**Kick-off: dial vacuum gauge, 63 mm, radial stem**

Builders of vacuum pumps, clamping chucks and filter units need a gauge that shows the vacuum in a line without electric power. It is to be a dry dial gauge with a stem pointing down and a hand-set limit marker. We plan 50,000 a year.

**What it must do**
- Read 0 to -100 kPa against room air, accuracy class 2.5 (error within 2.5 kPa).
- Marks every 5 kPa, at least 5 mm apart at the outer edge of the scale.
- Settle within 1 s, and stay readable on a pulsing pump line.
- Survive 100,000 cycles from room pressure to full vacuum.
- Carry a limit marker that is set from outside by finger, all the way round, and stays put under pump vibration.

**What it fits**
- Port: M12 x 1.5 gauge shank to GOST 2405-88. It seals on a flat copper washer, centred by a spigot 5 mm in diameter and 2 mm long.
- 14 mm spanner; tightening torque up to 15 N m.
- Nominal size 63 mm, to suit existing panels and manifolds.
- Depth at most 35 mm over everything that sticks out.
- Mass at most 150 g, because many gauges hang on light manifolds.

**Surroundings**
- Workshop air, -50 to +60 °C, IP40: no opening may admit a 1 mm probe.
- The line carries air or neutral gas, with some oil mist and occasional liquid. Rough vacuum only; no baking, no corrosive gas.

**Cost**
- Works cost at most 4 euros, assembled and calibrated. Calibration is part of that, so it must be quick and must not need selected parts.

Processes and suppliers are open. Please bring a layout, the sizing behind it, and an honest list of what still has to be tested.

**Design reasoning**

**From one atmosphere to a readable sweep**

The load can never exceed one atmosphere, 0.1 N/mm², so I need no over-range protection. The hard part is the reading. In a 63 mm gauge the scale can have a radius of about 25.8 mm. Twenty divisions of 5 mm make 100 mm of arc, so the pointer must sweep at least 222 degrees. I choose 258, which spaces the marks 5.8 mm apart.

What senses the vacuum? A corrugated capsule of 50 mm would fit. But it moves along the dial's axis, so it needs a rocker to turn the motion, and its rim is a 157 mm soldered seam. A C-shaped Bourdon tube moves in the plane of the dial and has two soldered ends of about 25 mm each. At 4 euros the shorter seam wins.

The tube is a flat oval, 11.5 x 1.8 mm with a 0.15 mm wall, bent to 25 mm radius over 225 degrees. I estimate that it curls by 1.7% of its arc at full vacuum, 3.8 degrees, with about 90 MPa in the wall. Both figures must be tested. Phosphor bronze suits it: it springs well and takes solder. Stainless steel is stiffer (190 against 110 GPa), so the same tube would curl only 2.2 degrees, and the linkage below would give about 150 degrees of sweep.

Could a longer tube drive the pointer directly? At 1.7%, 258 degrees needs some 15,000 degrees of tube, or 42 turns each 11.5 mm wide. That is hopeless in 35 mm of depth, so a geared movement it is.

The link's pin on the tube's tip sits 30.3 mm from the centre of the curl and moves 30.3 x 0.0665 = 2.0 mm. It pushes a sector's tail of 4.5 mm radius, which turns the sector 25.8 degrees. A sector cut as part of a 100-tooth wheel drives a 10-tooth pinion, and ten times 25.8 is 258. A 6 mm tail would be easier to make, but gives only 19 degrees and a 192 degree sweep. The module is 0.3, which puts the two axes 16.5 mm apart.

**Thirty microns of play**

Stamped and reamed parts need running play, and I allow 0.03 mm at each pivot. At the tail, 0.03/4.5 rad times ten is 3.8 degrees of pointer, or 1.5 kPa. The link has two such eyes, so play alone could use up the whole 2.5 kPa. Closer fits would mean selected parts, which the cost forbids. Instead a hairspring keeps every joint on one side. It is 229 mm of bronze ribbon, 0.05 x 0.8 mm, with a stiffness of EI/L = 0.004 N mm/rad. Wound half a turn at assembly, it gives 0.013 N mm at zero and 0.031 N mm at full scale.

Two adjustments absorb the tube's scatter. A loop in the sector's tail opens or closes to set the span, and a bow in the link sets its length. The pointer's hub sits on a 1:20 taper, so it can be pulled off and pressed on again at a known vacuum.

At this volume the plates, link, sector, tip piece and pointer are stamped, and the bearing holes reamed. The sector and pinion are hobbed. Pillars, stop pin and hub are cold headed; the arbor, collet and link rivets are turned. The metal pins that are staked are C260 brass, which spreads without cracking. Pinion, collet and socket are free-cutting C360.

**The stem carries everything**

The fitter's torque must not reach the case or the movement. So tube, movement, dial and case all fasten to one socket, cut from 14 mm square brass bar, with 8 mm of its flats exposed below the case. Its weakest section in torsion is the 9.6 mm neck between square and thread: 16 x 15,000 / (π x 9.6³) = 86 MPa, about half the shear yield of drawn brass.

A 2.5 mm bore and a 1.5 mm cross hole lead to the tube. A pressed-in restrictor with a 0.5 mm orifice calms pump pulses. Through it the tube's 1.8 cm³ should empty in a few tenths of a second. Tin-silver solder seals the tube in a pocket about 3 mm deep at the root, and round a flat spade at the pinched tip.

**A case without a bezel**

A zinc casting with 1.5 mm walls would weigh about 70 g and bring the gauge to about 150 g, with nothing to spare. A drawn cup of 0.6 mm steel weighs about 33 g. A sloped recess in its back meets the socket and sinks the two M3 screw heads below the back face.

A flat pane would need a separate bezel ring and an operation to close it. I mould pane, rim and skirt as one acrylic window, which snaps into two slots in the case. The skirt is closed all round and stiff, so the steel rim has to spring oval to pass the lugs. I estimate a push of 70 N.

The limit marker is staked onto a knob's shank through the window. A 4 x 1 O-ring, squeezed from 1.0 to 0.8 mm, brakes it and keeps dust out. The marker runs at least 1.3 mm above the stop pin, even with the knob pushed in, so it turns full circle.

The dial is 0.5 mm aluminium with engraved, inked marks. O-ring and screws are bought.

**Order of assembly**

The sector goes on its arbor and takes the link; hairspring and collet go on the pinion. All of this is closed between the plates, and the pillars are staked. In a fixture, the tube is soldered into the socket and onto the tip piece, then washed and leak tested. The restrictor is pressed in, the movement screwed on and the link riveted to the tip piece. The stem then passes through the case wall at a 23 degree slant, which is why that opening is 16.4 mm long for a 14 mm square. Case screws and dial follow. The pointer is pressed on at -50 kPa, so the remaining error splits between both ends. The window, with its marker, snaps in last.

**Against the memo**

- Size 63 mm: met, measured across the window. Depth: met, 31.3 mm of 35 over the knob with its end play.
- Mass: met, 115 g of 150.
- Thread, spigot and 14 mm square: met, M12 x 1.5 with a 5 x 2 mm spigot. 15 N m: met by calculation, at about half of yield.
- Mark spacing: met, 5.8 mm against 5.
- IP40: met on the drawing. The widest open gap is 0.6 mm, behind the stem. In front of the stem the opening is wider, but dial and skirt stand behind it, 0.2 mm apart.
- Class 2.5: to be tested; it rests on the estimated curl. At -50 °C the stiffer bronze alone costs about 2.8 kPa at full scale, so the buyer must say whether the class applies only at 20 °C; if not, the movement needs compensation.
- Settling in 1 s, steadiness on a pulsing line, and 100,000 cycles: to be tested.
- Marker: full circle met; its drag and hold under vibration to be tested.
- -50 to +60 °C: to be tested, above all the window. At -50 °C acrylic shrinks about 0.12 mm a side more than steel. The ribs then let go, and if the window shifts sideways one lug keeps only about 0.1 mm of its 0.35 mm catch. The catch must be deepened before release.
- Oil mist and liquid: brass, bronze and solder stand them; whether the orifice stays clear and the tube drains is to be tested.
- 4 euros: not costed. The one-piece window, stamped movement, headed pins and bend-to-set adjustments serve it. Parts, assembly and calibration time must be added up before release.

Other weak spots: the window's snap force is uncertain and needs trying on first parts. The dial has marks but no figures or unit yet; those must be added before sale. Lines should be vented gently, because in air the restrictor slows the pointer's return very little. Chucks release suddenly, though, so the cycle test must do so too; if the zero shifts, the orifice must be smaller. Brass and solder keep the gauge off baked or corrosive systems.

design.py (build123d, millimetres) builds the pieces and their assembly, and ends with product, the parts list, where each made piece names the folder of its shop programs. Its other words: bodies: what moves as one, the first standing still; joins: how the copies of a body hold; joints: a tree, each at 0 in the pose drawn; holds_by: the pair that keeps a setting, or hand, or load; flexible: thin and springy; stops: copies that meet at the end of a range; loops: pins that close a linkage; couples: gears, screws, belts and cables; springs: their two ends; order: each copy with the way it comes from, and how far; show: about six seconds of the product at work; stands: false if it is held, hung or bolted down; mounted: what a wall, door or bench holds; set: formed after fitting; flexes: a piece that bends as the hinge; yearly: how many are made in a year; spec: the ratings, loads, sizes and flows of such a product; turn: leaves its place by turning.

FILE: design.py
"""Dial vacuum gauge, 63 mm, 0 to -100 kPa, radial stem M12 x 1.5."""
from math import acos, cos, degrees, radians, sin, tan

from build123d import *


# Pieces are drawn from the front: x right, y up, z out of the dial.
# A level is a distance in front of the stem's axis.

# Socket: gauge shank M12 x 1.5 to GOST 2405-88, with sealing face and spigot.
SQUARE, SQUARE_CORNER, SQUARE_CHAMFER = 14, 0.5, 15
THREAD_D, THREAD_PITCH, NECK_D, SPIGOT_D = 12, 1.5, 9.6, 5
SOCKET_TOP, STEP_Y, SQUARE_END, NECK_END = -8, -12.8, -39, -41.3
THREAD_END, SEAL_FACE, SPIGOT_END = -51.8, -53, -55
THREAD_CHAMFER = (THREAD_D - NECK_D) / 2
STEP_LEVEL, TONGUE_T = 4, 4  # the tongue carries the movement, and the sector swings behind it
BORE_D, BORE_DEPTH, CROSS_D, CROSS_DEPTH = 2.5, 29, 1.5, 4.5
PLUG_D, PLUG_L, PLUG_LEAD, PLUG_CUP, PLUG_FLOOR, ORIFICE = 3.1, 3, 0.2, 1.5, 1, 0.5
PLUG_SEAT_D, PLUG_SEAT_DEPTH, MOUTH_D = 3, SEAL_FACE - SPIGOT_END + PLUG_L, 3.4
SCREW_HOLES = [(-4.7, -15.4), (4.7, -15.4)]  # dial in front, case behind
MOVEMENT_HOLES = [(-4, -10.2), (4, -10.2)]
M2, M3 = (2, 0.4, 4.2, 5), (3, 0.5, 5.2, 6.2)  # diameter, pitch, tapped and drilled depth
M2_CLEAR, M3_CLEAR, DRILL_POINT = 2.2, 3.4, 118

# Case
CASE_R, CASE_CORNER = 31, 3
CASE_T, CASE_BACK, CASE_RIM = 0.6, -10.4, 12.4  # 28 deep with the window
RECESS_DEPTH = -SQUARE / 2 - CASE_T - CASE_BACK
RECESS_R, RECESS_NECK, RECESS_REACH, RECESS_SLOPE = 14.6, 20, 20.8, 40
RECESS_WAIST, RECESS_CORNER, RECESS_BROW, RECESS_FOOT = 7, 2, 4, 1.2
STEM_OPENING, OPENING_LEVEL = (14.6, 16.4), 0.6  # passes the stem at a slant; dial and skirt stand behind its front end, 0.2 apart
SLOT_W, SLOT_H, SLOT_LEVEL, SLOT_ANGLE = 6.1, 2, 9.4, 5  # for the lugs, pierced square to the wall at each side

# Window, knob and marker
WINDOW_R, WINDOW_CORNER, SKIRT_IN = 31.5, 1, 28.6
WINDOW_T, WINDOW_FRONT, SKIRT_OUT, SKIRT_END, SKIRT_ROOT, DRAFT = 2, 17.6, 29.9, 7.7, 0.4, 1
LUGS, LUG_W, LUG_CATCH, LUG_LAND, LUG_RAKE, TOE_R = 2, 6, 0.35, 0.55, 10, 30.2
LUG_PLAY = 0.25  # room past the catch for the paint and the scatter of rim and slot
RIBS, RIB_W, RIB_TIGHT, RIB_LEAD = 4, 1.5, 0.03, 2  # the paint in the bore doubles their grip
BOSS_D, BOSS_LEVEL, KNOB_HOLE = 8, 15.2, 4.3
RING_BORE, RING_CORD, RING_SEAT_D, RING_SEAT_H = 4, 1, 5.6, 1.3  # O-ring squeezed 20%
KNOB_D, KNOB_H, KNOB_EDGE, DISH_D, DISH_H = 7.5, 3, 0.6, 5.4, 0.7  # heights
KEY_D, KEY_FLAT, KEY_PLAY, KEY_HEAD, END_PLAY = 2.8, 0.9, 0.1, (4.2, 0.6), 0.15
SHANK_LEAD, SHANK_LEAD_ANGLE = 0.45, 30  # opens the O-ring
MARKER_HUB_D, MARKER_HUB_H, MARKER_T, MARKER_BLEND = 9.2, 1.4, 1.1, 0.4
MARKER_REACH, MARKER_ROOT, MARKER_TIP, MARKER_ANGLE = 20, 2.9, 0.8, 170
MARKER_LEVEL = BOSS_LEVEL - END_PLAY - MARKER_HUB_H
KNOB_LEVEL = WINDOW_FRONT + END_PLAY

# Dial, stop pin and pointer
DIAL_R, DIAL_T, DIAL_HOLE = 29.5, 0.5, 4.5
DIAL_FACE = SQUARE / 2 + DIAL_T
ZERO, SWEEP, DIVISIONS, SCALE_R = -39, 258, 20, 25.8
TICK_SHORT, TICK_LONG, TICK_DEPTH = 2.6, 4, 0.18
BOLD_PITCH, BOLD_L, ZERO_BAR = 0.3, 2.6, 5.3
STOP_R, STOP_D, STOP_NOSE, STOP_H, STOP_COLLAR, STOP_HOLE = 20.8, 1.5, 0.6, 4.7, (2.6, 0.6), 1.6  # heights and hole
POINTER_REACH, POINTER_ROOT, POINTER_TIP = 25, 2.5, 0.55
FAN_R, FAN_ANGLE, FAN_CORNER = 10.8, 42, 1
POINTER_T, POINTER_LEVEL, POINTER_EYE, POINTER_HOLE = 0.3, 10.3, 6, 2.4
HUB_D, HUB_H, HUB_RELIEF, HUB_FLARE = 3.6, 1.8, 1.6, 5

# Bourdon tube: flat oval, a clockwise arc between two straight ends.
# The wetted pieces are copper alloys, for rough vacuum without baking.
TUBE_R, TUBE_START, TUBE_ARC, TUBE_ROOT, TUBE_TIP = 25, 252, 225, 4, 5
TUBE_W, TUBE_H, TUBE_WALL, SOLDER_GAP = 11.5, 1.8, 0.15, 0.1
PINCH_W, PINCH_L, PINCH_GAP = 11.7, 3, 0.05  # the free end, closed in a die round the tip piece
DIMPLE_R, DIMPLE_H, DIMPLE_HOLE = 0.5, 0.25, 1.1  # dimples lock the tip piece while the solder runs
SPADE_W, SPADE_IN, SPADE_OUT, SPADE_LEAD = 11, 3.5, 0.8, 0.4
ARM_W, ARM_REACH, ARM_SLOT, ARM_BEND, ARM_ROOT = 3.2, 6, 0.8, 0.5, -2.6

# Movement
MODULE = 0.3
PINION_TEETH, WHEEL_TEETH, SECTOR_TEETH = 10, 100, 13
PRESSURE_ANGLE, SHIFT, PINION_BACKLASH, SECTOR_BACKLASH = 20, 0.4, 0.02, 0.06
PLATE_T, PLATE_GAP, PLATE_RIM = 0.8, 7, 2.6
LEVER_T, LEVER_LEVEL = 0.6, -1.4  # sector and tip arm lie in one plane
PILLAR_D, PILLAR_HOLE, STAKE_PLAY, STAKE_H = 3, 1.7, 0.1, 0.4
SHAFT_D, PIVOT_HOLE, PIVOT_L, PIVOT_PLAY, TIGHT = 2, 1.5, 1.1, 0.03, 0.025
TEETH_LEVELS, TAPER, TAPER_TIGHT, TAPER_LEVELS = (-2.1, -0.1), 1 / 20, 0.015, (7.4, 11.4)
ARBOR_ANGLE, COLLAR_D, SECTOR_HOLE, SEAT_PLAY, SWAGE = -30, 3.6, 2.4, 0.02, 0.5
SECTOR_EYE, SECTOR_ARM, SECTOR_RIM = 4.5, 2.2, 2.4
TAIL_R, TAIL_ANGLE, TAIL_EYE, LOOP_W, LOOP_DROP = 4.5, 2, 3.2, 1.2, 3
LINK_T, LINK_W, LINK_BOW, LINK_EYE, LINK_HOLE, LINK_FLOAT = 0.5, 1.1, 3, 3.8, 2, 0.1
RIVET_HOLE, RIVET_HEAD = 1.1, (2.8, 0.6)
COLLET_D, COLLET_H, COLLET_HOLE, COLLET_LEAD, HAIR_LEVEL = 3.6, 3.4, 0.85, 0.1, 2
HAIR_T, HAIR_W, HAIR_TURNS, HAIR_GROWTH = 0.05, 0.8, 8, 1.08
HAIR_START, HAIR_KNEE, HAIR_LEG, HAIR_PRELOAD = 2.4, 0.2, 1.1, 180


def radial(r, angle):
    return Vector(r * cos(radians(angle)), r * sin(radians(angle)))


RATIO = WHEEL_TEETH / PINION_TEETH
REAR_LEVEL = STEP_LEVEL - PLATE_GAP
PIVOT_D = PIVOT_HOLE - PIVOT_PLAY
ARBOR = radial(MODULE * (PINION_TEETH + WHEEL_TEETH) / 2, ARBOR_ANGLE)
SECTOR_ANGLE = ARBOR_ANGLE + 180 + 3.5 * 360 / WHEEL_TEETH  # half its swing off the line of centres
HAIR_RADII = [HAIR_START * HAIR_GROWTH ** k for k in range(2 * HAIR_TURNS)]  # half turns
HAIR_HOOK = (PILLAR_D + HAIR_T) / 2
HAIR_POST = Vector(HAIR_START + 2 * (sum(HAIR_RADII[1::2]) - sum(HAIR_RADII[::2])) + HAIR_HOOK, -HAIR_KNEE)
HAIR_ANGLE = ARBOR_ANGLE + 180
PILLARS = [HAIR_POST.rotate(Axis.Z, HAIR_ANGLE), Vector(13.5, -1)]
TIP_ANGLE = TUBE_START - TUBE_ARC
ROOT_END = radial(TUBE_R, TUBE_START) + radial(TUBE_ROOT, TUBE_START + 90)
TIP_END = radial(TUBE_R, TIP_ANGLE) + radial(TUBE_TIP, TIP_ANGLE - 90)
ARM_EYE = Vector(-ARM_REACH, -SPADE_OUT - ARM_SLOT - ARM_W / 2)
TIP_PIN = TIP_END + ARM_EYE.rotate(Axis.Z, TIP_ANGLE)
TAIL_PIN = ARBOR + radial(TAIL_R, TAIL_ANGLE)
LINK = TIP_PIN - TAIL_PIN
LINK_CENTRES = LINK.length + PIVOT_PLAY  # the link is always pushed, so both rivets bear on the inner sides of its eyes
# At -100 kPa the tube curls against the hairspring by 1.7% of its arc: 2.2 mm at the tip, 90 MPa in the wall.
CURL, LINK_SWING = 3.81, 4.5
CURL_CENTRE = radial(TUBE_R * sin(radians(TUBE_ARC / 2)) / radians(TUBE_ARC / 2), TUBE_START - TUBE_ARC / 2)
BLADE_AT_STOP = POINTER_ROOT + (POINTER_TIP - POINTER_ROOT) * STOP_R / POINTER_REACH
STOP = radial(STOP_R, ZERO) + radial((STOP_D + BLADE_AT_STOP) / 2, ZERO - 90)

# Round pieces as staked: the level of the rear end, then (diameter, length) of each step
PIVOT, SHAFT_REAR, SHAFT_FRONT = (PIVOT_D, PIVOT_L), REAR_LEVEL + END_PLAY, STEP_LEVEL - END_PLAY
PILLAR_END = [(PILLAR_HOLE - STAKE_PLAY, PLATE_T), (1.5 * PILLAR_HOLE, STAKE_H)]
PILLAR_STEPS = [-PLATE_T - STAKE_H, *PILLAR_END[::-1], (PILLAR_D, PLATE_GAP), *PILLAR_END]
RIVET_SHOULDER = (LINK_HOLE - PIVOT_PLAY, LINK_T + 2 * LINK_FLOAT)
RIVET_STEPS = [-RIVET_HEAD[1] - RIVET_SHOULDER[1], RIVET_HEAD, RIVET_SHOULDER, (RIVET_HOLE - STAKE_PLAY, LEVER_T), (1.5 * RIVET_HOLE, STAKE_H)]
STOP_STEPS = [-DIAL_T - STAKE_H, (1.5 * STOP_D, STAKE_H), (STOP_D, DIAL_T), STOP_COLLAR, (STOP_D, STOP_H - STOP_COLLAR[1])]
HUB_STEPS = [-HUB_H, (HUB_D, HUB_H), (POINTER_HOLE - STAKE_PLAY, POINTER_T), (POINTER_HOLE + SWAGE, STAKE_H)]
ARBOR_STEPS = [SHAFT_REAR - PIVOT_L, PIVOT, (COLLAR_D, LEVER_LEVEL - SHAFT_REAR), (SECTOR_HOLE - SEAT_PLAY, LEVER_T), (SECTOR_HOLE + SWAGE, STAKE_H),
               (SHAFT_D, SHAFT_FRONT - LEVER_LEVEL - LEVER_T - STAKE_H), PIVOT]


def stepped(start, *steps):
    """A round piece along z from start; each step is (diameter, length)."""
    with BuildPart() as piece:
        for d, length in steps:
            with BuildSketch(Plane.XY.offset(start)):
                Circle(d / 2)
            extrude(amount=length)
            start += length
    return piece.part


def wedge(r, angle):
    """A slice of a disc, centred on +x."""
    with BuildSketch() as outline:
        with BuildLine():
            arc = CenterArc((0, 0), r, -angle / 2, angle)
            Polyline(arc @ 1, (0, 0), arc @ 0)
        make_face()
    return outline.sketch


def blade(reach, root, tip):
    """A tapered hand along +x."""
    with BuildSketch() as outline:
        Polygon((0, -root / 2), (reach, -tip / 2), (reach, tip / 2), (0, root / 2), align=None)
        fillet(outline.vertices().group_by(Axis.X)[-1], 0.4 * tip)
    return outline.sketch


def tip_radius(teeth, shift):
    return MODULE * (teeth / 2 + 1 + shift)


def gear(teeth, shift, backlash, count):
    """A root disc with count involute teeth, the middle one on +x."""
    pitch, tip, alpha = MODULE * teeth / 2, tip_radius(teeth, shift), radians(PRESSURE_ANGLE)
    base, root = pitch * cos(alpha), tip - 2.25 * MODULE
    half = 90 / teeth + degrees((shift * MODULE * tan(alpha) - backlash / 2) / pitch + tan(alpha) - alpha)
    radii = [max(base, root) + (tip - max(base, root)) * k / 4 for k in range(5)]
    flank = [(r, half - degrees(tan(acos(base / r)) - acos(base / r))) for r in radii]
    with BuildSketch() as tooth:
        with BuildLine():
            right, left = Spline([radial(r, -a) for r, a in flank]), Spline([radial(r, a) for r, a in flank])
            ThreePointArc(right @ 1, (tip, 0), left @ 1)
            Polyline(left @ 0, (0, 0), right @ 0)
        make_face()
    with BuildSketch() as wheel:
        Circle(root)
        with PolarLocations(0, count, -(count // 2) * 360 / teeth, count * 360 / teeth):
            add(tooth.sketch)
    return wheel.sketch


def drilled(d, depth):
    """A blind hole down from z = 0, with the drill's point."""
    with BuildPart() as hole:
        with BuildSketch(Plane.XZ):
            Polygon((0, 0), (0, -depth - d / 2 / tan(radians(DRILL_POINT / 2))), (d / 2, -depth), (d / 2, 0), align=None)
        revolve()
    return hole.part


def tapped(d, pitch, tap_depth, drill_depth):
    return drilled(d - pitch, drill_depth) + stepped(-tap_depth, (d, tap_depth))


def make_socket():
    half = SQUARE / 2
    pocket_floor = Plane(ROOT_END, x_dir=(0, 0, 1), z_dir=radial(1, TUBE_START - 90))
    with BuildPart() as socket:
        with BuildSketch():
            Polygon((0, SPIGOT_END), (SPIGOT_D / 2 - 0.2, SPIGOT_END), (SPIGOT_D / 2, SPIGOT_END + 0.2), (SPIGOT_D / 2, SEAL_FACE),
                    (NECK_D / 2, SEAL_FACE), (NECK_D / 2, THREAD_END), (THREAD_D / 2, THREAD_END + THREAD_CHAMFER),
                    (THREAD_D / 2, NECK_END - THREAD_CHAMFER), (NECK_D / 2, NECK_END), (NECK_D / 2, SQUARE_END), (half, SQUARE_END),
                    (SQUARE, SQUARE_END + half * tan(radians(SQUARE_CHAMFER))), (SQUARE, SOCKET_TOP), (0, SOCKET_TOP), align=None)
        revolve(axis=Axis.Y)
        with BuildSketch(Plane.XZ):
            RectangleRounded(SQUARE, SQUARE, SQUARE_CORNER)
        extrude(amount=-SPIGOT_END, mode=Mode.INTERSECT)
        with Locations((0, STEP_Y, STEP_LEVEL), (0, STEP_Y, STEP_LEVEL - TONGUE_T - SQUARE)):
            Box(SQUARE, SQUARE, SQUARE, align=(Align.CENTER, Align.MIN, Align.MIN), mode=Mode.SUBTRACT)
        # Passage from the port, by the restrictor's seat, to the tube's pocket
        with Locations(Plane.XZ.offset(-SPIGOT_END)):
            CounterSinkHole(PLUG_SEAT_D / 2, MOUTH_D / 2, PLUG_SEAT_DEPTH, 90)
            add(drilled(BORE_D, BORE_DEPTH), mode=Mode.SUBTRACT)
        with Locations(pocket_floor):
            add(drilled(CROSS_D, CROSS_DEPTH), mode=Mode.SUBTRACT)
        with BuildSketch(pocket_floor):
            SlotOverall(TUBE_W + 2 * SOLDER_GAP, TUBE_H + 2 * SOLDER_GAP)
        extrude(amount=TUBE_ROOT, mode=Mode.SUBTRACT)
        # Tapped holes for movement, dial and case
        with Locations(*MOVEMENT_HOLES):
            Hole(M2[0] / 2)
        with Locations(*[(x, y, half) for x, y in SCREW_HOLES]):
            add(tapped(*M2), mode=Mode.SUBTRACT)
        with Locations(*[(x, y, -half) for x, y in SCREW_HOLES]):
            add(tapped(*M3), rotation=(180, 0, 0), mode=Mode.SUBTRACT)
    return socket.part


def make_restrictor():
    """A knurled plug; its orifice smooths a pump's pulses and the surges of liquids"""
    with BuildPart() as plug:
        add(stepped(0, (PLUG_D, PLUG_L)))
        chamfer(plug.edges().sort_by(Axis.Z)[-1], PLUG_LEAD)
        add(stepped(0, (PLUG_CUP, PLUG_L - PLUG_FLOOR), (ORIFICE, PLUG_FLOOR)), mode=Mode.SUBTRACT)
    return plug.part


def case_form(inset, rim=CASE_RIM):
    """The room within the case's outer skin (inset 0) or its inner skin (inset CASE_T)."""
    back, floor = CASE_BACK + inset, CASE_BACK + RECESS_DEPTH + inset
    grow = inset * tan(radians(RECESS_SLOPE / 2))
    with BuildPart() as form:
        with BuildSketch(Plane.XY.offset(back)):
            Circle(CASE_R - inset)
        extrude(amount=rim - back)
        fillet(form.edges().sort_by(Axis.Z)[0], CASE_CORNER - inset)
        with BuildSketch(Plane.XY.offset(floor)) as keyhole:
            Circle(RECESS_REACH + grow)
            Rectangle(RECESS_NECK + 2 * grow, CASE_R, align=(Align.CENTER, Align.MAX), mode=Mode.INTERSECT)
            Circle(RECESS_R + grow)
            fillet(keyhole.vertices().group_by(Axis.Y)[1], RECESS_WAIST - grow)
            fillet(keyhole.vertices().group_by(Axis.Y)[0], RECESS_CORNER + grow)
        with BuildPart(mode=Mode.SUBTRACT) as recess:
            extrude(keyhole.sketch, -RECESS_DEPTH)
            draft(recess.faces().filter_by(Plane.XY, reverse=True), Plane.XY.offset(floor), 90 - RECESS_SLOPE)
        fillet(form.faces().filter_by(Plane.XY).sort_by(Axis.Z)[0].inner_wires()[0].edges(), RECESS_BROW - inset)
        fillet(form.faces().filter_by(Plane.XY).sort_by(Axis.Z)[1].edges(), RECESS_FOOT + inset)
    return form.part


def make_case():
    with BuildPart() as case:
        add(case_form(0))
        add(case_form(CASE_T), mode=Mode.SUBTRACT)
        with Locations(*SCREW_HOLES):
            Hole(M3_CLEAR / 2)
        with BuildSketch(Plane.XZ.offset(RECESS_REACH + 5)), Locations((0, OPENING_LEVEL)):
            RectangleRounded(*STEM_OPENING, SQUARE_CORNER)
        extrude(amount=CASE_R, mode=Mode.SUBTRACT)
        with PolarLocations(CASE_R, LUGS, SLOT_ANGLE), Locations((0, 0, SLOT_LEVEL)):
            Box(CASE_R, SLOT_W, SLOT_H, mode=Mode.SUBTRACT)
    return case.part


def ridge(width, *section):
    """A short length of a ring, centred on +x; the section is given as (radius, level)."""
    with BuildPart() as piece:
        with BuildSketch(Plane.XZ):
            Polygon(*section, align=None)
        revolve()
        Box(CASE_R, width, CASE_R, align=(Align.MIN, Align.CENTER, Align.MIN), mode=Mode.INTERSECT)
    return piece.part


def make_window():
    """The skirt is whole and stiff: the case's rim springs oval to pass the two lugs, at a push of about 70 N."""
    inner, seat, lean = WINDOW_FRONT - WINDOW_T, WINDOW_FRONT - RING_SEAT_H, tan(radians(DRAFT))
    bore, buried = CASE_R - CASE_T, SKIRT_OUT - 0.2
    crest, catch, rake = bore + LUG_CATCH, SLOT_LEVEL + SLOT_H / 2 - LUG_PLAY, tan(radians(LUG_RAKE))
    toe = [(buried, SKIRT_END), (TOE_R, SKIRT_END)]
    with BuildPart() as window:
        with BuildSketch(Plane.XZ) as section:
            Polygon((KNOB_HOLE / 2, BOSS_LEVEL), (BOSS_D / 2, BOSS_LEVEL), (BOSS_D / 2 + inner - BOSS_LEVEL, inner), (SKIRT_IN, inner),
                    (SKIRT_IN + lean * (inner - SKIRT_END), SKIRT_END), (SKIRT_OUT - lean * (CASE_RIM - SKIRT_END), SKIRT_END),
                    (SKIRT_OUT, CASE_RIM), (WINDOW_R, CASE_RIM), (WINDOW_R - lean * (WINDOW_FRONT - CASE_RIM), WINDOW_FRONT),
                    (RING_SEAT_D / 2, WINDOW_FRONT), (RING_SEAT_D / 2, seat), (KNOB_HOLE / 2, seat), align=None)
            fillet(section.vertices().sort_by_distance((WINDOW_R, WINDOW_FRONT))[0], WINDOW_CORNER)
            fillet(section.vertices().sort_by_distance((SKIRT_IN, inner))[0], WINDOW_T / 3)
            fillet(section.vertices().sort_by_distance((SKIRT_OUT, CASE_RIM))[0], SKIRT_ROOT)
            fillet(section.vertices().sort_by_distance((RING_SEAT_D / 2, seat))[0], RING_CORD / 3)
        revolve()
        # Lugs: a ramp leads in, and the catch is raked too little to let go
        with PolarLocations(0, LUGS):
            add(ridge(LUG_W, *toe, (crest, catch - LUG_LAND), (crest, catch - rake * LUG_CATCH), (buried, catch + rake * (bore - buried))))
        # Ribs grip the bore on the diagonals, where the oval rim keeps its radius
        with PolarLocations(0, RIBS, 180 / RIBS):
            add(ridge(RIB_W, *toe, (bore, SKIRT_END + RIB_LEAD), (bore + RIB_TIGHT, CASE_RIM), (buried, CASE_RIM)))
    return window.part


def key(grow):
    """The flatted end by which the knob turns the marker."""
    with BuildSketch() as outline:
        Circle((KEY_D + grow) / 2)
        with Locations((KEY_FLAT + grow / 2, 0)):
            Rectangle(KEY_D, KEY_D, align=(Align.MIN, Align.CENTER), mode=Mode.SUBTRACT)
    return outline.sketch


def make_knob(staked=True):
    """Hot staking swells the stud until it fills the marker's hole, and forms the head."""
    shank = KNOB_LEVEL - MARKER_LEVEL - MARKER_HUB_H
    dish = (DISH_D ** 2 / 4 + DISH_H ** 2) / (2 * DISH_H)
    with BuildPart() as knob:
        with BuildSketch():
            Circle(KNOB_D / 2)
        extrude(amount=KNOB_H, taper=DRAFT)
        fillet(knob.edges().sort_by(Axis.Z)[-1], KNOB_EDGE)
        with Locations((0, 0, KNOB_H - DISH_H + dish)):
            Sphere(dish, mode=Mode.SUBTRACT)
        add(stepped(SHANK_LEAD - shank, (RING_BORE, shank - SHANK_LEAD)))
        extrude(knob.faces().sort_by(Axis.Z)[0], SHANK_LEAD, taper=SHANK_LEAD_ANGLE)
        with BuildSketch(Plane.XY.offset(-shank)) as stud:
            add(key(0 if staked else -KEY_PLAY))
        head = stepped(-shank - MARKER_HUB_H - KEY_HEAD[1], KEY_HEAD)
        if staked:
            extrude(amount=-MARKER_HUB_H)
            add(head)
        else:
            extrude(amount=-(key(0).area * MARKER_HUB_H + head.volume) / stud.sketch.area)
    return knob.part


def make_marker():
    with BuildPart() as marker:
        add(stepped(0, (MARKER_HUB_D, MARKER_HUB_H)))
        with BuildSketch() as outline:
            Circle(MARKER_HUB_D / 2)
            add(blade(MARKER_REACH, MARKER_ROOT, MARKER_TIP))
            fillet(outline.vertices().group_by(Axis.X)[0], MARKER_BLEND)
        extrude(amount=MARKER_T)
        extrude(key(0), MARKER_HUB_H, mode=Mode.SUBTRACT)
    return marker.part


def tick(k):
    """The vee grooves of the mark at k x 5 kPa, each (start, end). Three side by side make a bold mark, or the bar across zero."""
    inner = SCALE_R - (TICK_LONG if k % 4 == 2 else TICK_SHORT)
    lines = [((SCALE_R, 0), (inner, 0))]
    for side in (-BOLD_PITCH, 0, BOLD_PITCH):
        if k == 0:
            lines.append([(inner - BOLD_PITCH + side, y) for y in (-ZERO_BAR / 2, ZERO_BAR / 2)])
        elif k % 4 == 0:
            lines.append(((inner, side), (inner - BOLD_L, side)))
    return [[Vector(p).rotate(Axis.Z, ZERO + k * SWEEP / DIVISIONS) for p in line] for line in lines]


def make_dial():
    with BuildPart() as dial:
        with BuildSketch():
            Circle(DIAL_R)
            Circle(DIAL_HOLE / 2, mode=Mode.SUBTRACT)
            with Locations(*SCREW_HOLES):
                Circle(M2_CLEAR / 2, mode=Mode.SUBTRACT)
            with Locations(STOP):
                Circle(STOP_HOLE / 2, mode=Mode.SUBTRACT)
        extrude(amount=DIAL_T)
        for k in range(DIVISIONS + 1):
            for start, end in tick(k):
                with BuildSketch(Plane(start + (0, 0, DIAL_T), x_dir=(0, 0, -1), z_dir=end - start)):
                    Polygon((TICK_DEPTH, 0), (-TICK_DEPTH, 2 * TICK_DEPTH), (-TICK_DEPTH, -2 * TICK_DEPTH), align=None)
                extrude(amount=(end - start).length, mode=Mode.SUBTRACT)
    return dial.part


def make_stop_pin(steps=STOP_STEPS):
    with BuildPart() as pin:
        add(stepped(*steps))
        fillet(pin.edges().sort_by(Axis.Z)[-1], STOP_NOSE)
    return pin.part


def make_pointer():
    with BuildPart() as pointer:
        with BuildSketch() as outline:
            add(wedge(FAN_R, FAN_ANGLE), rotation=180)
            fillet(outline.vertices().group_by(Axis.X)[0], FAN_CORNER)
            Circle(POINTER_EYE / 2)
            add(blade(POINTER_REACH, POINTER_ROOT, POINTER_TIP))
            Circle(POINTER_HOLE / 2, mode=Mode.SUBTRACT)
        extrude(amount=POINTER_T)
    return pointer.part


def taper(less=0):
    """The pointer's seat on the pinion shaft."""
    low, high = TAPER_LEVELS
    with BuildPart() as cone:
        with Locations((0, 0, (low + high) / 2)):
            Cone((PIVOT_D - less) / 2, (PIVOT_D - less - TAPER * (high - low)) / 2, high - low)
    return cone.part


def make_pointer_hub(steps=HUB_STEPS):
    """Only the relieved lip is rolled over the pointer, so that the taper stays true."""
    with BuildPart() as hub:
        add(stepped(*steps))
        with BuildSketch(Plane.XY.offset(POINTER_T)):
            Circle(HUB_RELIEF / 2)
        extrude(amount=HUB_H, taper=-HUB_FLARE, mode=Mode.SUBTRACT)
        with Locations((0, 0, -POINTER_LEVEL)):
            add(taper(TAPER_TIGHT), mode=Mode.SUBTRACT)
    return hub.part


def tube_form(inset, pinched):
    """The room within the tube's outer skin (inset 0) or its inner skin (inset TUBE_WALL)."""
    oval = (TUBE_W - 2 * inset, TUBE_H - 2 * inset)
    mouth = (PINCH_W - 2 * inset, LEVER_T + 2 * (PINCH_GAP + TUBE_WALL - inset)) if pinched else oval
    end = Plane(radial(TUBE_R, TIP_ANGLE), x_dir=(0, 0, 1), z_dir=radial(1, TIP_ANGLE - 90))
    with BuildPart() as form:
        with BuildLine():
            arc = CenterArc((0, 0), TUBE_R, TUBE_START, -TUBE_ARC)
            Line(ROOT_END, arc @ 0)
        with BuildSketch(Plane(ROOT_END, x_dir=(0, 0, 1), z_dir=radial(1, TUBE_START - 90))):
            SlotOverall(*oval)
        sweep()
        with BuildSketch(end):
            SlotOverall(*oval)
        with BuildSketch(end.offset(TUBE_TIP - PINCH_L)) as throat:
            SlotOverall(*mouth)
        loft(ruled=True)
        extrude(throat.sketch, PINCH_L)
        if pinched:
            with Locations(end.offset(TUBE_TIP - PINCH_L / 2)), GridLocations(0, mouth[1] + 2 * (DIMPLE_R + inset - DIMPLE_H), 1, 2):
                Sphere(DIMPLE_R + inset, mode=Mode.SUBTRACT)
    return form.part


def make_bourdon_tube(pinched=True):
    with BuildPart() as tube:
        add(tube_form(0, pinched))
        add(tube_form(TUBE_WALL, pinched), mode=Mode.SUBTRACT)
    return tube.part


def make_tip_piece():
    """A flat spade that plugs the tube's pinched end, with an arm bent inward for the link."""
    half, top, end = LEVER_T / 2, LEVER_LEVEL + LEVER_T, ARM_EYE.Y - ARM_W / 2
    with BuildPart() as tip:
        with BuildSketch(Plane.YZ) as spade:
            Polygon((SPADE_IN, -SPADE_W / 2), (SPADE_IN, SPADE_W / 2), (-SPADE_OUT, SPADE_W / 2), (-SPADE_OUT, ARM_ROOT),
                    (end, ARM_ROOT), (end, -SPADE_W / 2), align=None)
            chamfer(spade.vertices().group_by(Axis.X)[-1], SPADE_LEAD)
            with Locations((-SPADE_OUT - ARM_SLOT / 2, ARM_ROOT)):
                Circle(ARM_SLOT / 2, mode=Mode.SUBTRACT)
            with Locations((PINCH_L / 2, 0)):
                Circle(DIMPLE_HOLE / 2, mode=Mode.SUBTRACT)
        extrude(amount=half, both=True)
        with BuildSketch(Plane.XZ.offset(-end)) as arm:
            Polygon((-half, ARM_ROOT), (half, ARM_ROOT), (half, top), (-ARM_REACH, top), (-ARM_REACH, LEVER_LEVEL), (-half, LEVER_LEVEL), align=None)
            fillet(arm.vertices().sort_by_distance((-half, LEVER_LEVEL))[0], ARM_BEND)
            fillet(arm.vertices().sort_by_distance((half, top))[0], ARM_BEND + LEVER_T)
        extrude(amount=-ARM_W)
        with Locations(ARM_EYE):
            add(stepped(LEVER_LEVEL, (ARM_W, LEVER_T)))
            Hole(RIVET_HOLE / 2)
    return tip.part


def make_link():
    """Opening or closing the bow sets its length, and with it the sector's place in the mesh."""
    eyes = [(-LINK_CENTRES / 2, 0), (LINK_CENTRES / 2, 0)]
    with BuildPart() as link:
        with BuildSketch() as outline:
            with BuildLine(mode=Mode.PRIVATE):
                bow = ThreePointArc(eyes[0], (0, -LINK_BOW), eyes[1])
            SlotArc(bow, LINK_W)
            with Locations(*eyes):
                Circle(LINK_EYE / 2)
            fillet(outline.vertices().filter_by_position(Axis.Y, -LINK_EYE / 2, -LINK_W / 2), LINK_T)
        extrude(amount=LINK_T)
        with Locations(*eyes):
            Hole(LINK_HOLE / 2)
    return link.part


def make_link_rivet():
    """Its shoulder leaves the link free."""
    return stepped(*RIVET_STEPS)


def sector_outline(stock=0):
    """Eye, arm, rim and tail; bending the tail's loop sets the span."""
    tip, span = tip_radius(WHEEL_TEETH, -SHIFT), SECTOR_TEETH * 360 / WHEEL_TEETH
    with BuildSketch() as tail:
        with Locations((TAIL_R / 2, 0)):
            SlotCenterToCenter(2 * LOOP_DROP, TAIL_R + LOOP_W, rotation=90)
            SlotCenterToCenter(2 * LOOP_DROP, TAIL_R - LOOP_W, rotation=90, mode=Mode.SUBTRACT)
        split(bisect_by=Plane.XZ)
        with Locations((TAIL_R, 0)):
            Circle(TAIL_EYE / 2)
    with BuildSketch() as outline:
        add(wedge(tip + stock, span))
        Circle(tip - SECTOR_RIM, mode=Mode.SUBTRACT)
        Rectangle(tip - SECTOR_RIM / 2, SECTOR_ARM, align=(Align.MIN, Align.CENTER))
        Circle(SECTOR_EYE / 2)
        add(tail.sketch, rotation=TAIL_ANGLE - SECTOR_ANGLE)
    return outline.sketch


def make_sector():
    with BuildPart() as sector:
        with BuildSketch():
            add(sector_outline(MODULE))
            add(gear(WHEEL_TEETH, -SHIFT, SECTOR_BACKLASH, SECTOR_TEETH), mode=Mode.INTERSECT)
            Circle(SECTOR_HOLE / 2, mode=Mode.SUBTRACT)
            with Locations(radial(TAIL_R, TAIL_ANGLE - SECTOR_ANGLE)):
                Circle(RIVET_HOLE / 2, mode=Mode.SUBTRACT)
        extrude(amount=LEVER_T)
    return sector.part


def make_sector_arbor():
    return stepped(*ARBOR_STEPS)


def make_pinion():
    with BuildPart() as pinion:
        add(stepped(SHAFT_REAR - PIVOT_L, PIVOT, (SHAFT_D + TIGHT, SHAFT_FRONT - SHAFT_REAR), (PIVOT_D, TAPER_LEVELS[0] - SHAFT_FRONT)))
        add(taper())
        with BuildSketch(Plane.XY.offset(TEETH_LEVELS[0])):
            add(gear(PINION_TEETH, SHIFT, PINION_BACKLASH, PINION_TEETH))
        extrude(amount=TEETH_LEVELS[1] - TEETH_LEVELS[0])
    return pinion.part


def make_collet():
    """It is pressed on, countersink first, until it seats on the pinion's teeth."""
    with BuildPart() as collet:
        add(stepped(-COLLET_H, (COLLET_D, COLLET_H)))
        CounterSinkHole(SHAFT_D / 2, SHAFT_D / 2 + COLLET_LEAD, counter_sink_angle=90)
        with BuildSketch(Plane.YZ), Locations((0, TEETH_LEVELS[1] - HAIR_LEVEL)):
            Circle(COLLET_HOLE / 2)
        extrude(amount=COLLET_D, mode=Mode.SUBTRACT)
    return collet.part


def make_hairspring():
    """A leg in the collet's cross hole, a clockwise spiral, and a hook round the pillar. The gaps widen outward, where the turns move most."""
    knee = HAIR_START - HAIR_KNEE
    with BuildPart() as spring:
        with BuildLine():
            Line((knee - HAIR_LEG, 0), (knee, 0))
            arc = CenterArc((knee, -HAIR_KNEE), HAIR_KNEE, 90, -90)
            for k, r in enumerate(HAIR_RADII):
                arc = CenterArc(arc @ 1 - radial(r, -180 * k), r, -180 * k, -180)
            CenterArc(HAIR_POST, HAIR_HOOK, 180, 180)
        with BuildSketch(Plane.YZ.offset(knee - HAIR_LEG)):
            Rectangle(HAIR_T, HAIR_W)
        sweep()
    return spring.part


def plate(foot):
    """A movement plate; the front one has a foot that is squared by the socket's step and screwed to its tongue."""
    with BuildPart() as piece:
        with BuildSketch():
            Polygon(PILLARS[0], ARBOR, PILLARS[1], align=None)
            offset(amount=PLATE_RIM)
            if foot:
                with Locations((0, STEP_Y)):
                    RectangleRounded(SQUARE, PILLARS[0].Y - STEP_Y, PLATE_T, align=(Align.CENTER, Align.MIN))
                with Locations(*MOVEMENT_HOLES):
                    Circle(M2_CLEAR / 2, mode=Mode.SUBTRACT)
        extrude(amount=PLATE_T)
        with Locations((0, 0), ARBOR):
            Hole(PIVOT_HOLE / 2)
        with Locations(*PILLARS):
            Hole(PILLAR_HOLE / 2)
    return piece.part


def make_rear_plate():
    return plate(foot=False)


def make_front_plate():
    return plate(foot=True)


def make_pillar():
    return stepped(*PILLAR_STEPS)


def make_screw(d, length, head_d, head_h):
    """Pan head screw with a cross recess."""
    with BuildPart() as screw:
        add(stepped(-length, (d, length), (head_d, head_h)))
        fillet(screw.edges().sort_by(Axis.Z)[-1], 0.55 * head_h)
        with BuildSketch(Plane.XZ, Plane.YZ):
            Polygon((-d / 6, head_h / 4), (d / 6, head_h / 4), (d / 2, head_h), (-d / 2, head_h), align=None)
        extrude(amount=d / 8, both=True, mode=Mode.SUBTRACT)
    return screw.part


def make_friction_ring():
    with BuildPart() as ring:
        Torus((RING_BORE + RING_CORD) / 2, RING_CORD / 2)
    return ring.part


def place(xy=(0, 0), level=0, turn=0):
    """The gauge stands on its spigot and faces -y."""
    return Location((0, 0, -SPIGOT_END), (90, 0, 0)) * Location(Vector(xy) + (0, 0, level), (0, 0, turn))


def point(xy=(0, 0), level=0):
    return list(place(xy, level).position)


if __name__ == "__main__":
    pillar, rivet = make_pillar(), make_link_rivet()
    small_screw, case_screw = make_screw(2, 4, 3.5, 1.3), make_screw(3, 5, 5.6, 2.4)
    link_place = place(TAIL_PIN + LINK / 2, LEVER_LEVEL + LEVER_T + LINK_FLOAT, LINK.get_angle(Vector(1, 0)))
    assembly = Compound(children=[
        place() * make_socket(),  # Socket-1
        place((0, SEAL_FACE)) * Rot(X=-90) * make_restrictor(),  # Restrictor-1
        place() * make_bourdon_tube(),  # Bourdon tube-1
        place(TIP_END, 0, TIP_ANGLE) * make_tip_piece(),  # Tip piece-1
        link_place * make_link(),  # Link-1
        *[place(xy, LEVER_LEVEL + LEVER_T) * Rot(X=180) * rivet for xy in (TIP_PIN, TAIL_PIN)],  # Link rivet
        place(level=STEP_LEVEL) * make_front_plate(),  # Front plate-1
        place(level=REAR_LEVEL - PLATE_T) * make_rear_plate(),  # Rear plate-1
        *[place(xy, REAR_LEVEL) * pillar for xy in PILLARS],  # Pillar
        place(ARBOR, LEVER_LEVEL, SECTOR_ANGLE) * make_sector(),  # Sector-1
        place(ARBOR) * make_sector_arbor(),  # Sector arbor-1
        place(turn=ARBOR_ANGLE) * make_pinion(),  # Pinion-1
        place(level=TEETH_LEVELS[1], turn=HAIR_ANGLE) * Rot(X=180) * make_collet(),  # Collet-1
        place(level=HAIR_LEVEL, turn=HAIR_ANGLE) * make_hairspring(),  # Hairspring-1
        *[place(xy, STEP_LEVEL + PLATE_T) * small_screw for xy in MOVEMENT_HOLES],  # Movement screw
        place() * make_case(),  # Case-1
        *[place(xy, CASE_BACK + RECESS_DEPTH) * Rot(X=180) * case_screw for xy in SCREW_HOLES],  # Case screw
        place(level=SQUARE / 2) * make_dial(),  # Dial-1
        *[place(xy, DIAL_FACE) * small_screw for xy in SCREW_HOLES],  # Dial screw
        place(STOP, DIAL_FACE) * make_stop_pin(),  # Stop pin-1
        place(level=POINTER_LEVEL, turn=ZERO) * make_pointer(),  # Pointer-1
        place(level=POINTER_LEVEL) * make_pointer_hub(),  # Pointer hub-1
        place(turn=SLOT_ANGLE) * make_window(),  # Window-1
        place(level=WINDOW_FRONT - RING_SEAT_H + RING_CORD / 2) * make_friction_ring(),  # Friction ring-1
        place(level=KNOB_LEVEL, turn=MARKER_ANGLE) * make_knob(),  # Knob-1
        place(level=MARKER_LEVEL, turn=MARKER_ANGLE) * make_marker(),  # Marker-1
    ])

FRONT, BACK = [0, -1, 0], [0, 1, 0]
SLANT = 23  # the works go into the case at this angle
# All six screws are locked against shaking with a drop of lacquer
SMALL_SCREW = {"bought": "pan head screw JIS B1111 M2x4", "material": "steel", "finish": "nickel steel",
               "threads": [{"male": True, "d": 2, "pitch": 0.4, "from": [0, 0, 0], "to": [0, 0, -4]}]}


def put(way, travel, *copies):
    return {"put": list(copies), "from": way, "travel": travel}


def across(angle):
    """A direction in the dial's plane."""
    return [cos(radians(angle)), 0, sin(radians(angle))]


product = {
    "name": "Dial vacuum gauge 63 mm, radial",
    "yearly": 50000,
    "pieces": {
        "Socket": {"folder": "socket", "material": "brass C360", "finish": "brass",
                   "threads": [{"male": True, "d": THREAD_D, "pitch": THREAD_PITCH, "from": [0, THREAD_END, 0], "to": [0, NECK_END, 0]}]},
        "Restrictor": {"folder": "restrictor", "material": "brass C260", "finish": "brass"},
        "Bourdon tube": {"folder": "bourdon_tube", "material": "phosphor bronze", "finish": "bronze", "flexible": True, "set": True},
        "Tip piece": {"folder": "tip_piece", "material": "brass C260", "finish": "brass"},
        "Link": {"folder": "link", "material": "brass C260", "finish": "brass"},
        "Link rivet": {"folder": "link_rivet", "material": "brass C260", "finish": "brass", "set": True},
        "Front plate": {"folder": "front_plate", "material": "brass C260", "finish": "brass"},
        "Rear plate": {"folder": "rear_plate", "material": "brass C260", "finish": "brass"},
        "Pillar": {"folder": "pillar", "material": "brass C260", "finish": "brass", "set": True},
        "Sector": {"folder": "sector", "material": "brass C260", "finish": "brass"},
        "Sector arbor": {"folder": "sector_arbor", "material": "brass C260", "finish": "brass", "set": True},
        "Pinion": {"folder": "pinion", "material": "brass C360", "finish": "brass"},
        "Collet": {"folder": "collet", "material": "brass C360", "finish": "brass"},
        "Hairspring": {"folder": "hairspring", "material": "phosphor bronze", "finish": "bronze", "flexible": True},
        "Case": {"folder": "case", "material": "steel DC01", "finish": "black paint"},
        "Dial": {"folder": "dial", "material": "aluminium 5052-H32", "finish": "white paint"},
        "Stop pin": {"folder": "stop_pin", "material": "brass C260", "finish": "brass", "set": True},
        "Pointer": {"folder": "pointer", "material": "aluminium 5052-H32", "finish": "black paint"},
        "Pointer hub": {"folder": "pointer_hub", "material": "brass C260", "finish": "brass", "set": True},
        "Window": {"folder": "window", "material": "acrylic", "finish": "clear"},
        "Knob": {"folder": "knob", "material": "ABS", "finish": "#f01810 plastic", "set": True},
        "Marker": {"folder": "marker", "material": "ABS", "finish": "#f01810 plastic"},
        "Friction ring": {"bought": "ORING 4x1", "material": "rubber EPDM"},
        "Case screw": {"bought": "ISO7045 M3x5", "finish": "nickel steel"},
        "Dial screw": SMALL_SCREW,
        "Movement screw": SMALL_SCREW,
    },
    "bodies": {
        "frame": ["Socket-1"],
        "tip": ["Tip piece-1", "Link rivet-1"],
        "link": ["Link-1"],
        "sector": ["Sector-1", "Sector arbor-1", "Link rivet-2"],
        "pointer": ["Pinion-1", "Collet-1", "Pointer hub-1", "Pointer-1"],
        "marker": ["Knob-1", "Marker-1"],
    },
    "joins": [
        ["Bourdon tube-1", "Tip piece-1", "crimp"],
        ["Bourdon tube-1", "Socket-1", "solder"], ["Bourdon tube-1", "Tip piece-1", "solder"],  # tin-silver, vacuum tight
        ["Hairspring-1", "Pillar-1", "solder"],  # soft solder
        ["Link rivet-1", "Tip piece-1", "stake"], ["Link rivet-2", "Sector-1", "stake"], ["Sector arbor-1", "Sector-1", "stake"],
        *[[f"Pillar-{n}", plate, "stake"] for n in (1, 2) for plate in ("Front plate-1", "Rear plate-1")],
        ["Stop pin-1", "Dial-1", "stake"], ["Pointer hub-1", "Pointer-1", "stake"],
        ["Knob-1", "Marker-1", "stake"],  # hot staked
        ["Collet-1", "Pinion-1", "press"], ["Restrictor-1", "Socket-1", "press"],
        ["Pointer hub-1", "Pinion-1", "press"],  # wedged on the taper with about 30 N and pulled off to set zero; drawn tighter than that makes it
        ["Window-1", "Case-1", "snap"],
    ],
    "joints": [
        # The whole tube bends
        {"name": "vacuum", "type": "hinge", "on": "frame", "moves": "tip", "at": point(CURL_CENTRE), "axis": BACK, "range": [0, CURL],
         "flexes": "Bourdon tube-1", "holds_by": "load"},
        {"name": "link", "type": "hinge", "on": "tip", "moves": "link", "at": point(TIP_PIN, LEVER_LEVEL + LEVER_T), "axis": BACK,
         "range": [-LINK_SWING, 0], "holds_by": "load"},
        {"name": "sector", "type": "hinge", "on": "frame", "moves": "sector", "at": point(ARBOR), "axis": BACK,
         "range": [0, SWEEP / RATIO], "holds_by": "load"},
        {"name": "pointer", "type": "hinge", "on": "frame", "moves": "pointer", "at": point(), "axis": FRONT, "range": [0, SWEEP], "holds_by": "load"},
        {"name": "marker", "type": "hinge", "on": "frame", "moves": "marker", "at": point(level=BOSS_LEVEL), "axis": FRONT,
         "holds_by": ["Friction ring-1", "Knob-1"]},
    ],
    "loops": [{"between": ["link", "sector"], "at": point(TAIL_PIN, LEVER_LEVEL + LEVER_T), "axis": BACK}],
    "couples": [{"follows": "pointer", "drive": "sector", "ratio": RATIO, "between": ["Pinion-1", "Sector-1"]}],
    "stops": [{"joint": "pointer", "at": 0, "between": ["Pointer-1", "Stop pin-1"]}],
    "springs": [{"copy": "Hairspring-1", "from": ["frame", point(PILLARS[0] + radial(HAIR_HOOK, HAIR_ANGLE), HAIR_LEVEL)],
                 "to": ["pointer", point(radial(HAIR_START - HAIR_KNEE - HAIR_LEG, HAIR_ANGLE), HAIR_LEVEL)]}],
    "order": [
        {"group": "lever", "steps": [{"put": ["Sector arbor-1"]}, put(FRONT, 10, "Sector-1"), put(FRONT, 10, "Link-1"), put(FRONT, 10, "Link rivet-2")]},
        {"group": "spiral", "steps": [{"put": ["Collet-1"]}, put(FRONT, 5, "Hairspring-1")]},  # the leg is sprung into its hole and soldered
        {"group": "spindle", "steps": [{"put": ["Pinion-1"]}, put(FRONT, 15, "@spiral")]},
        {"group": "movement", "steps": [{"put": ["Rear plate-1"]}, put(FRONT, 10, "Pillar-1", "Pillar-2"), put(FRONT, 15, "@lever"),
                                        put(FRONT, 15, "@spindle"), put(FRONT, 15, "Front plate-1")]},
        # A fixture holds socket and tube, and pins the tip piece's eye: its spade slides in the tube by the bend's scatter, and is pinched and soldered there.
        {"group": "works", "steps": [{"put": ["Socket-1"]}, put(across(TUBE_START - 90), 8, "Bourdon tube-1"), put(across(TIP_ANGLE - 90), 10, "Tip piece-1"),
                                     put([0, 0, -1], 8, "Restrictor-1"), {"put": ["@movement"], "path": [[0, 0, 2.5], [0, -20, 0]]},
                                     put(FRONT, 15, "Movement screw-1", "Movement screw-2"), put(FRONT, 15, "Link rivet-1")]},
        {"group": "face", "steps": [{"put": ["Dial-1"]}, put(FRONT, 10, "Stop pin-1")]},
        {"group": "hand", "steps": [{"put": ["Pointer hub-1"]}, put(FRONT, 10, "Pointer-1")]},
        {"group": "cover", "steps": [{"put": ["Window-1"]}, put(FRONT, 10, "Friction ring-1"), put(FRONT, 10, "Knob-1"), put(BACK, 15, "Marker-1")]},
        {"put": ["Case-1"]},
        {**put([0, -sin(radians(SLANT)), cos(radians(SLANT))], 90, "@works"),
         "turn": {"at": point((0, -CASE_R - OPENING_LEVEL)), "axis": [1, 0, 0], "angle": SLANT}},
        put(BACK, 15, "Case screw-1", "Case screw-2"),
        # The pointer is pressed on at a test vacuum of -50 kPa, with all play taken up by the hairspring.
        put(FRONT, 20, "@face"), put(FRONT, 20, "Dial screw-1", "Dial screw-2"), put(FRONT, 15, "@hand"), put(FRONT, 20, "@cover"),
    ],
    "show": [{"move": {"marker": -54}, "seconds": 1}, {"move": {"vacuum": CURL}, "seconds": 2.5},
             {"move": {"vacuum": 0}, "seconds": 1.5}, {"move": {"marker": 0}, "seconds": 1}],
    "stands": False,
    "mounted": ["Socket-1"],
    "spec": {
        "size": [63, 31, 86.5], "grams": 115,
        "mates": [["Socket-1", "M12x1.5"]],
        "vacuum": ["Socket-1", "Restrictor-1", "Bourdon tube-1", "Tip piece-1"],
        "wetted": ["Socket-1", "Restrictor-1", "Bourdon tube-1", "Tip piece-1"],
        "flows": [{"of": "air", "bar": -1, "in": point((0, SPIGOT_END + 1)), "out": point(radial(TUBE_R, TIP_ANGLE)), "bore": ORIFICE}],
        "work": [{"drive": "vacuum", "by": "fluid", "out": "pointer", "travel": SWEEP}],
        "loads": [{"in": "Bourdon tube-1", "bar": -1}],
        "meets": ["air"], "mbar": 10, "bar": 1, "range_c": [-50, 60], "ip": 40,
    },
}
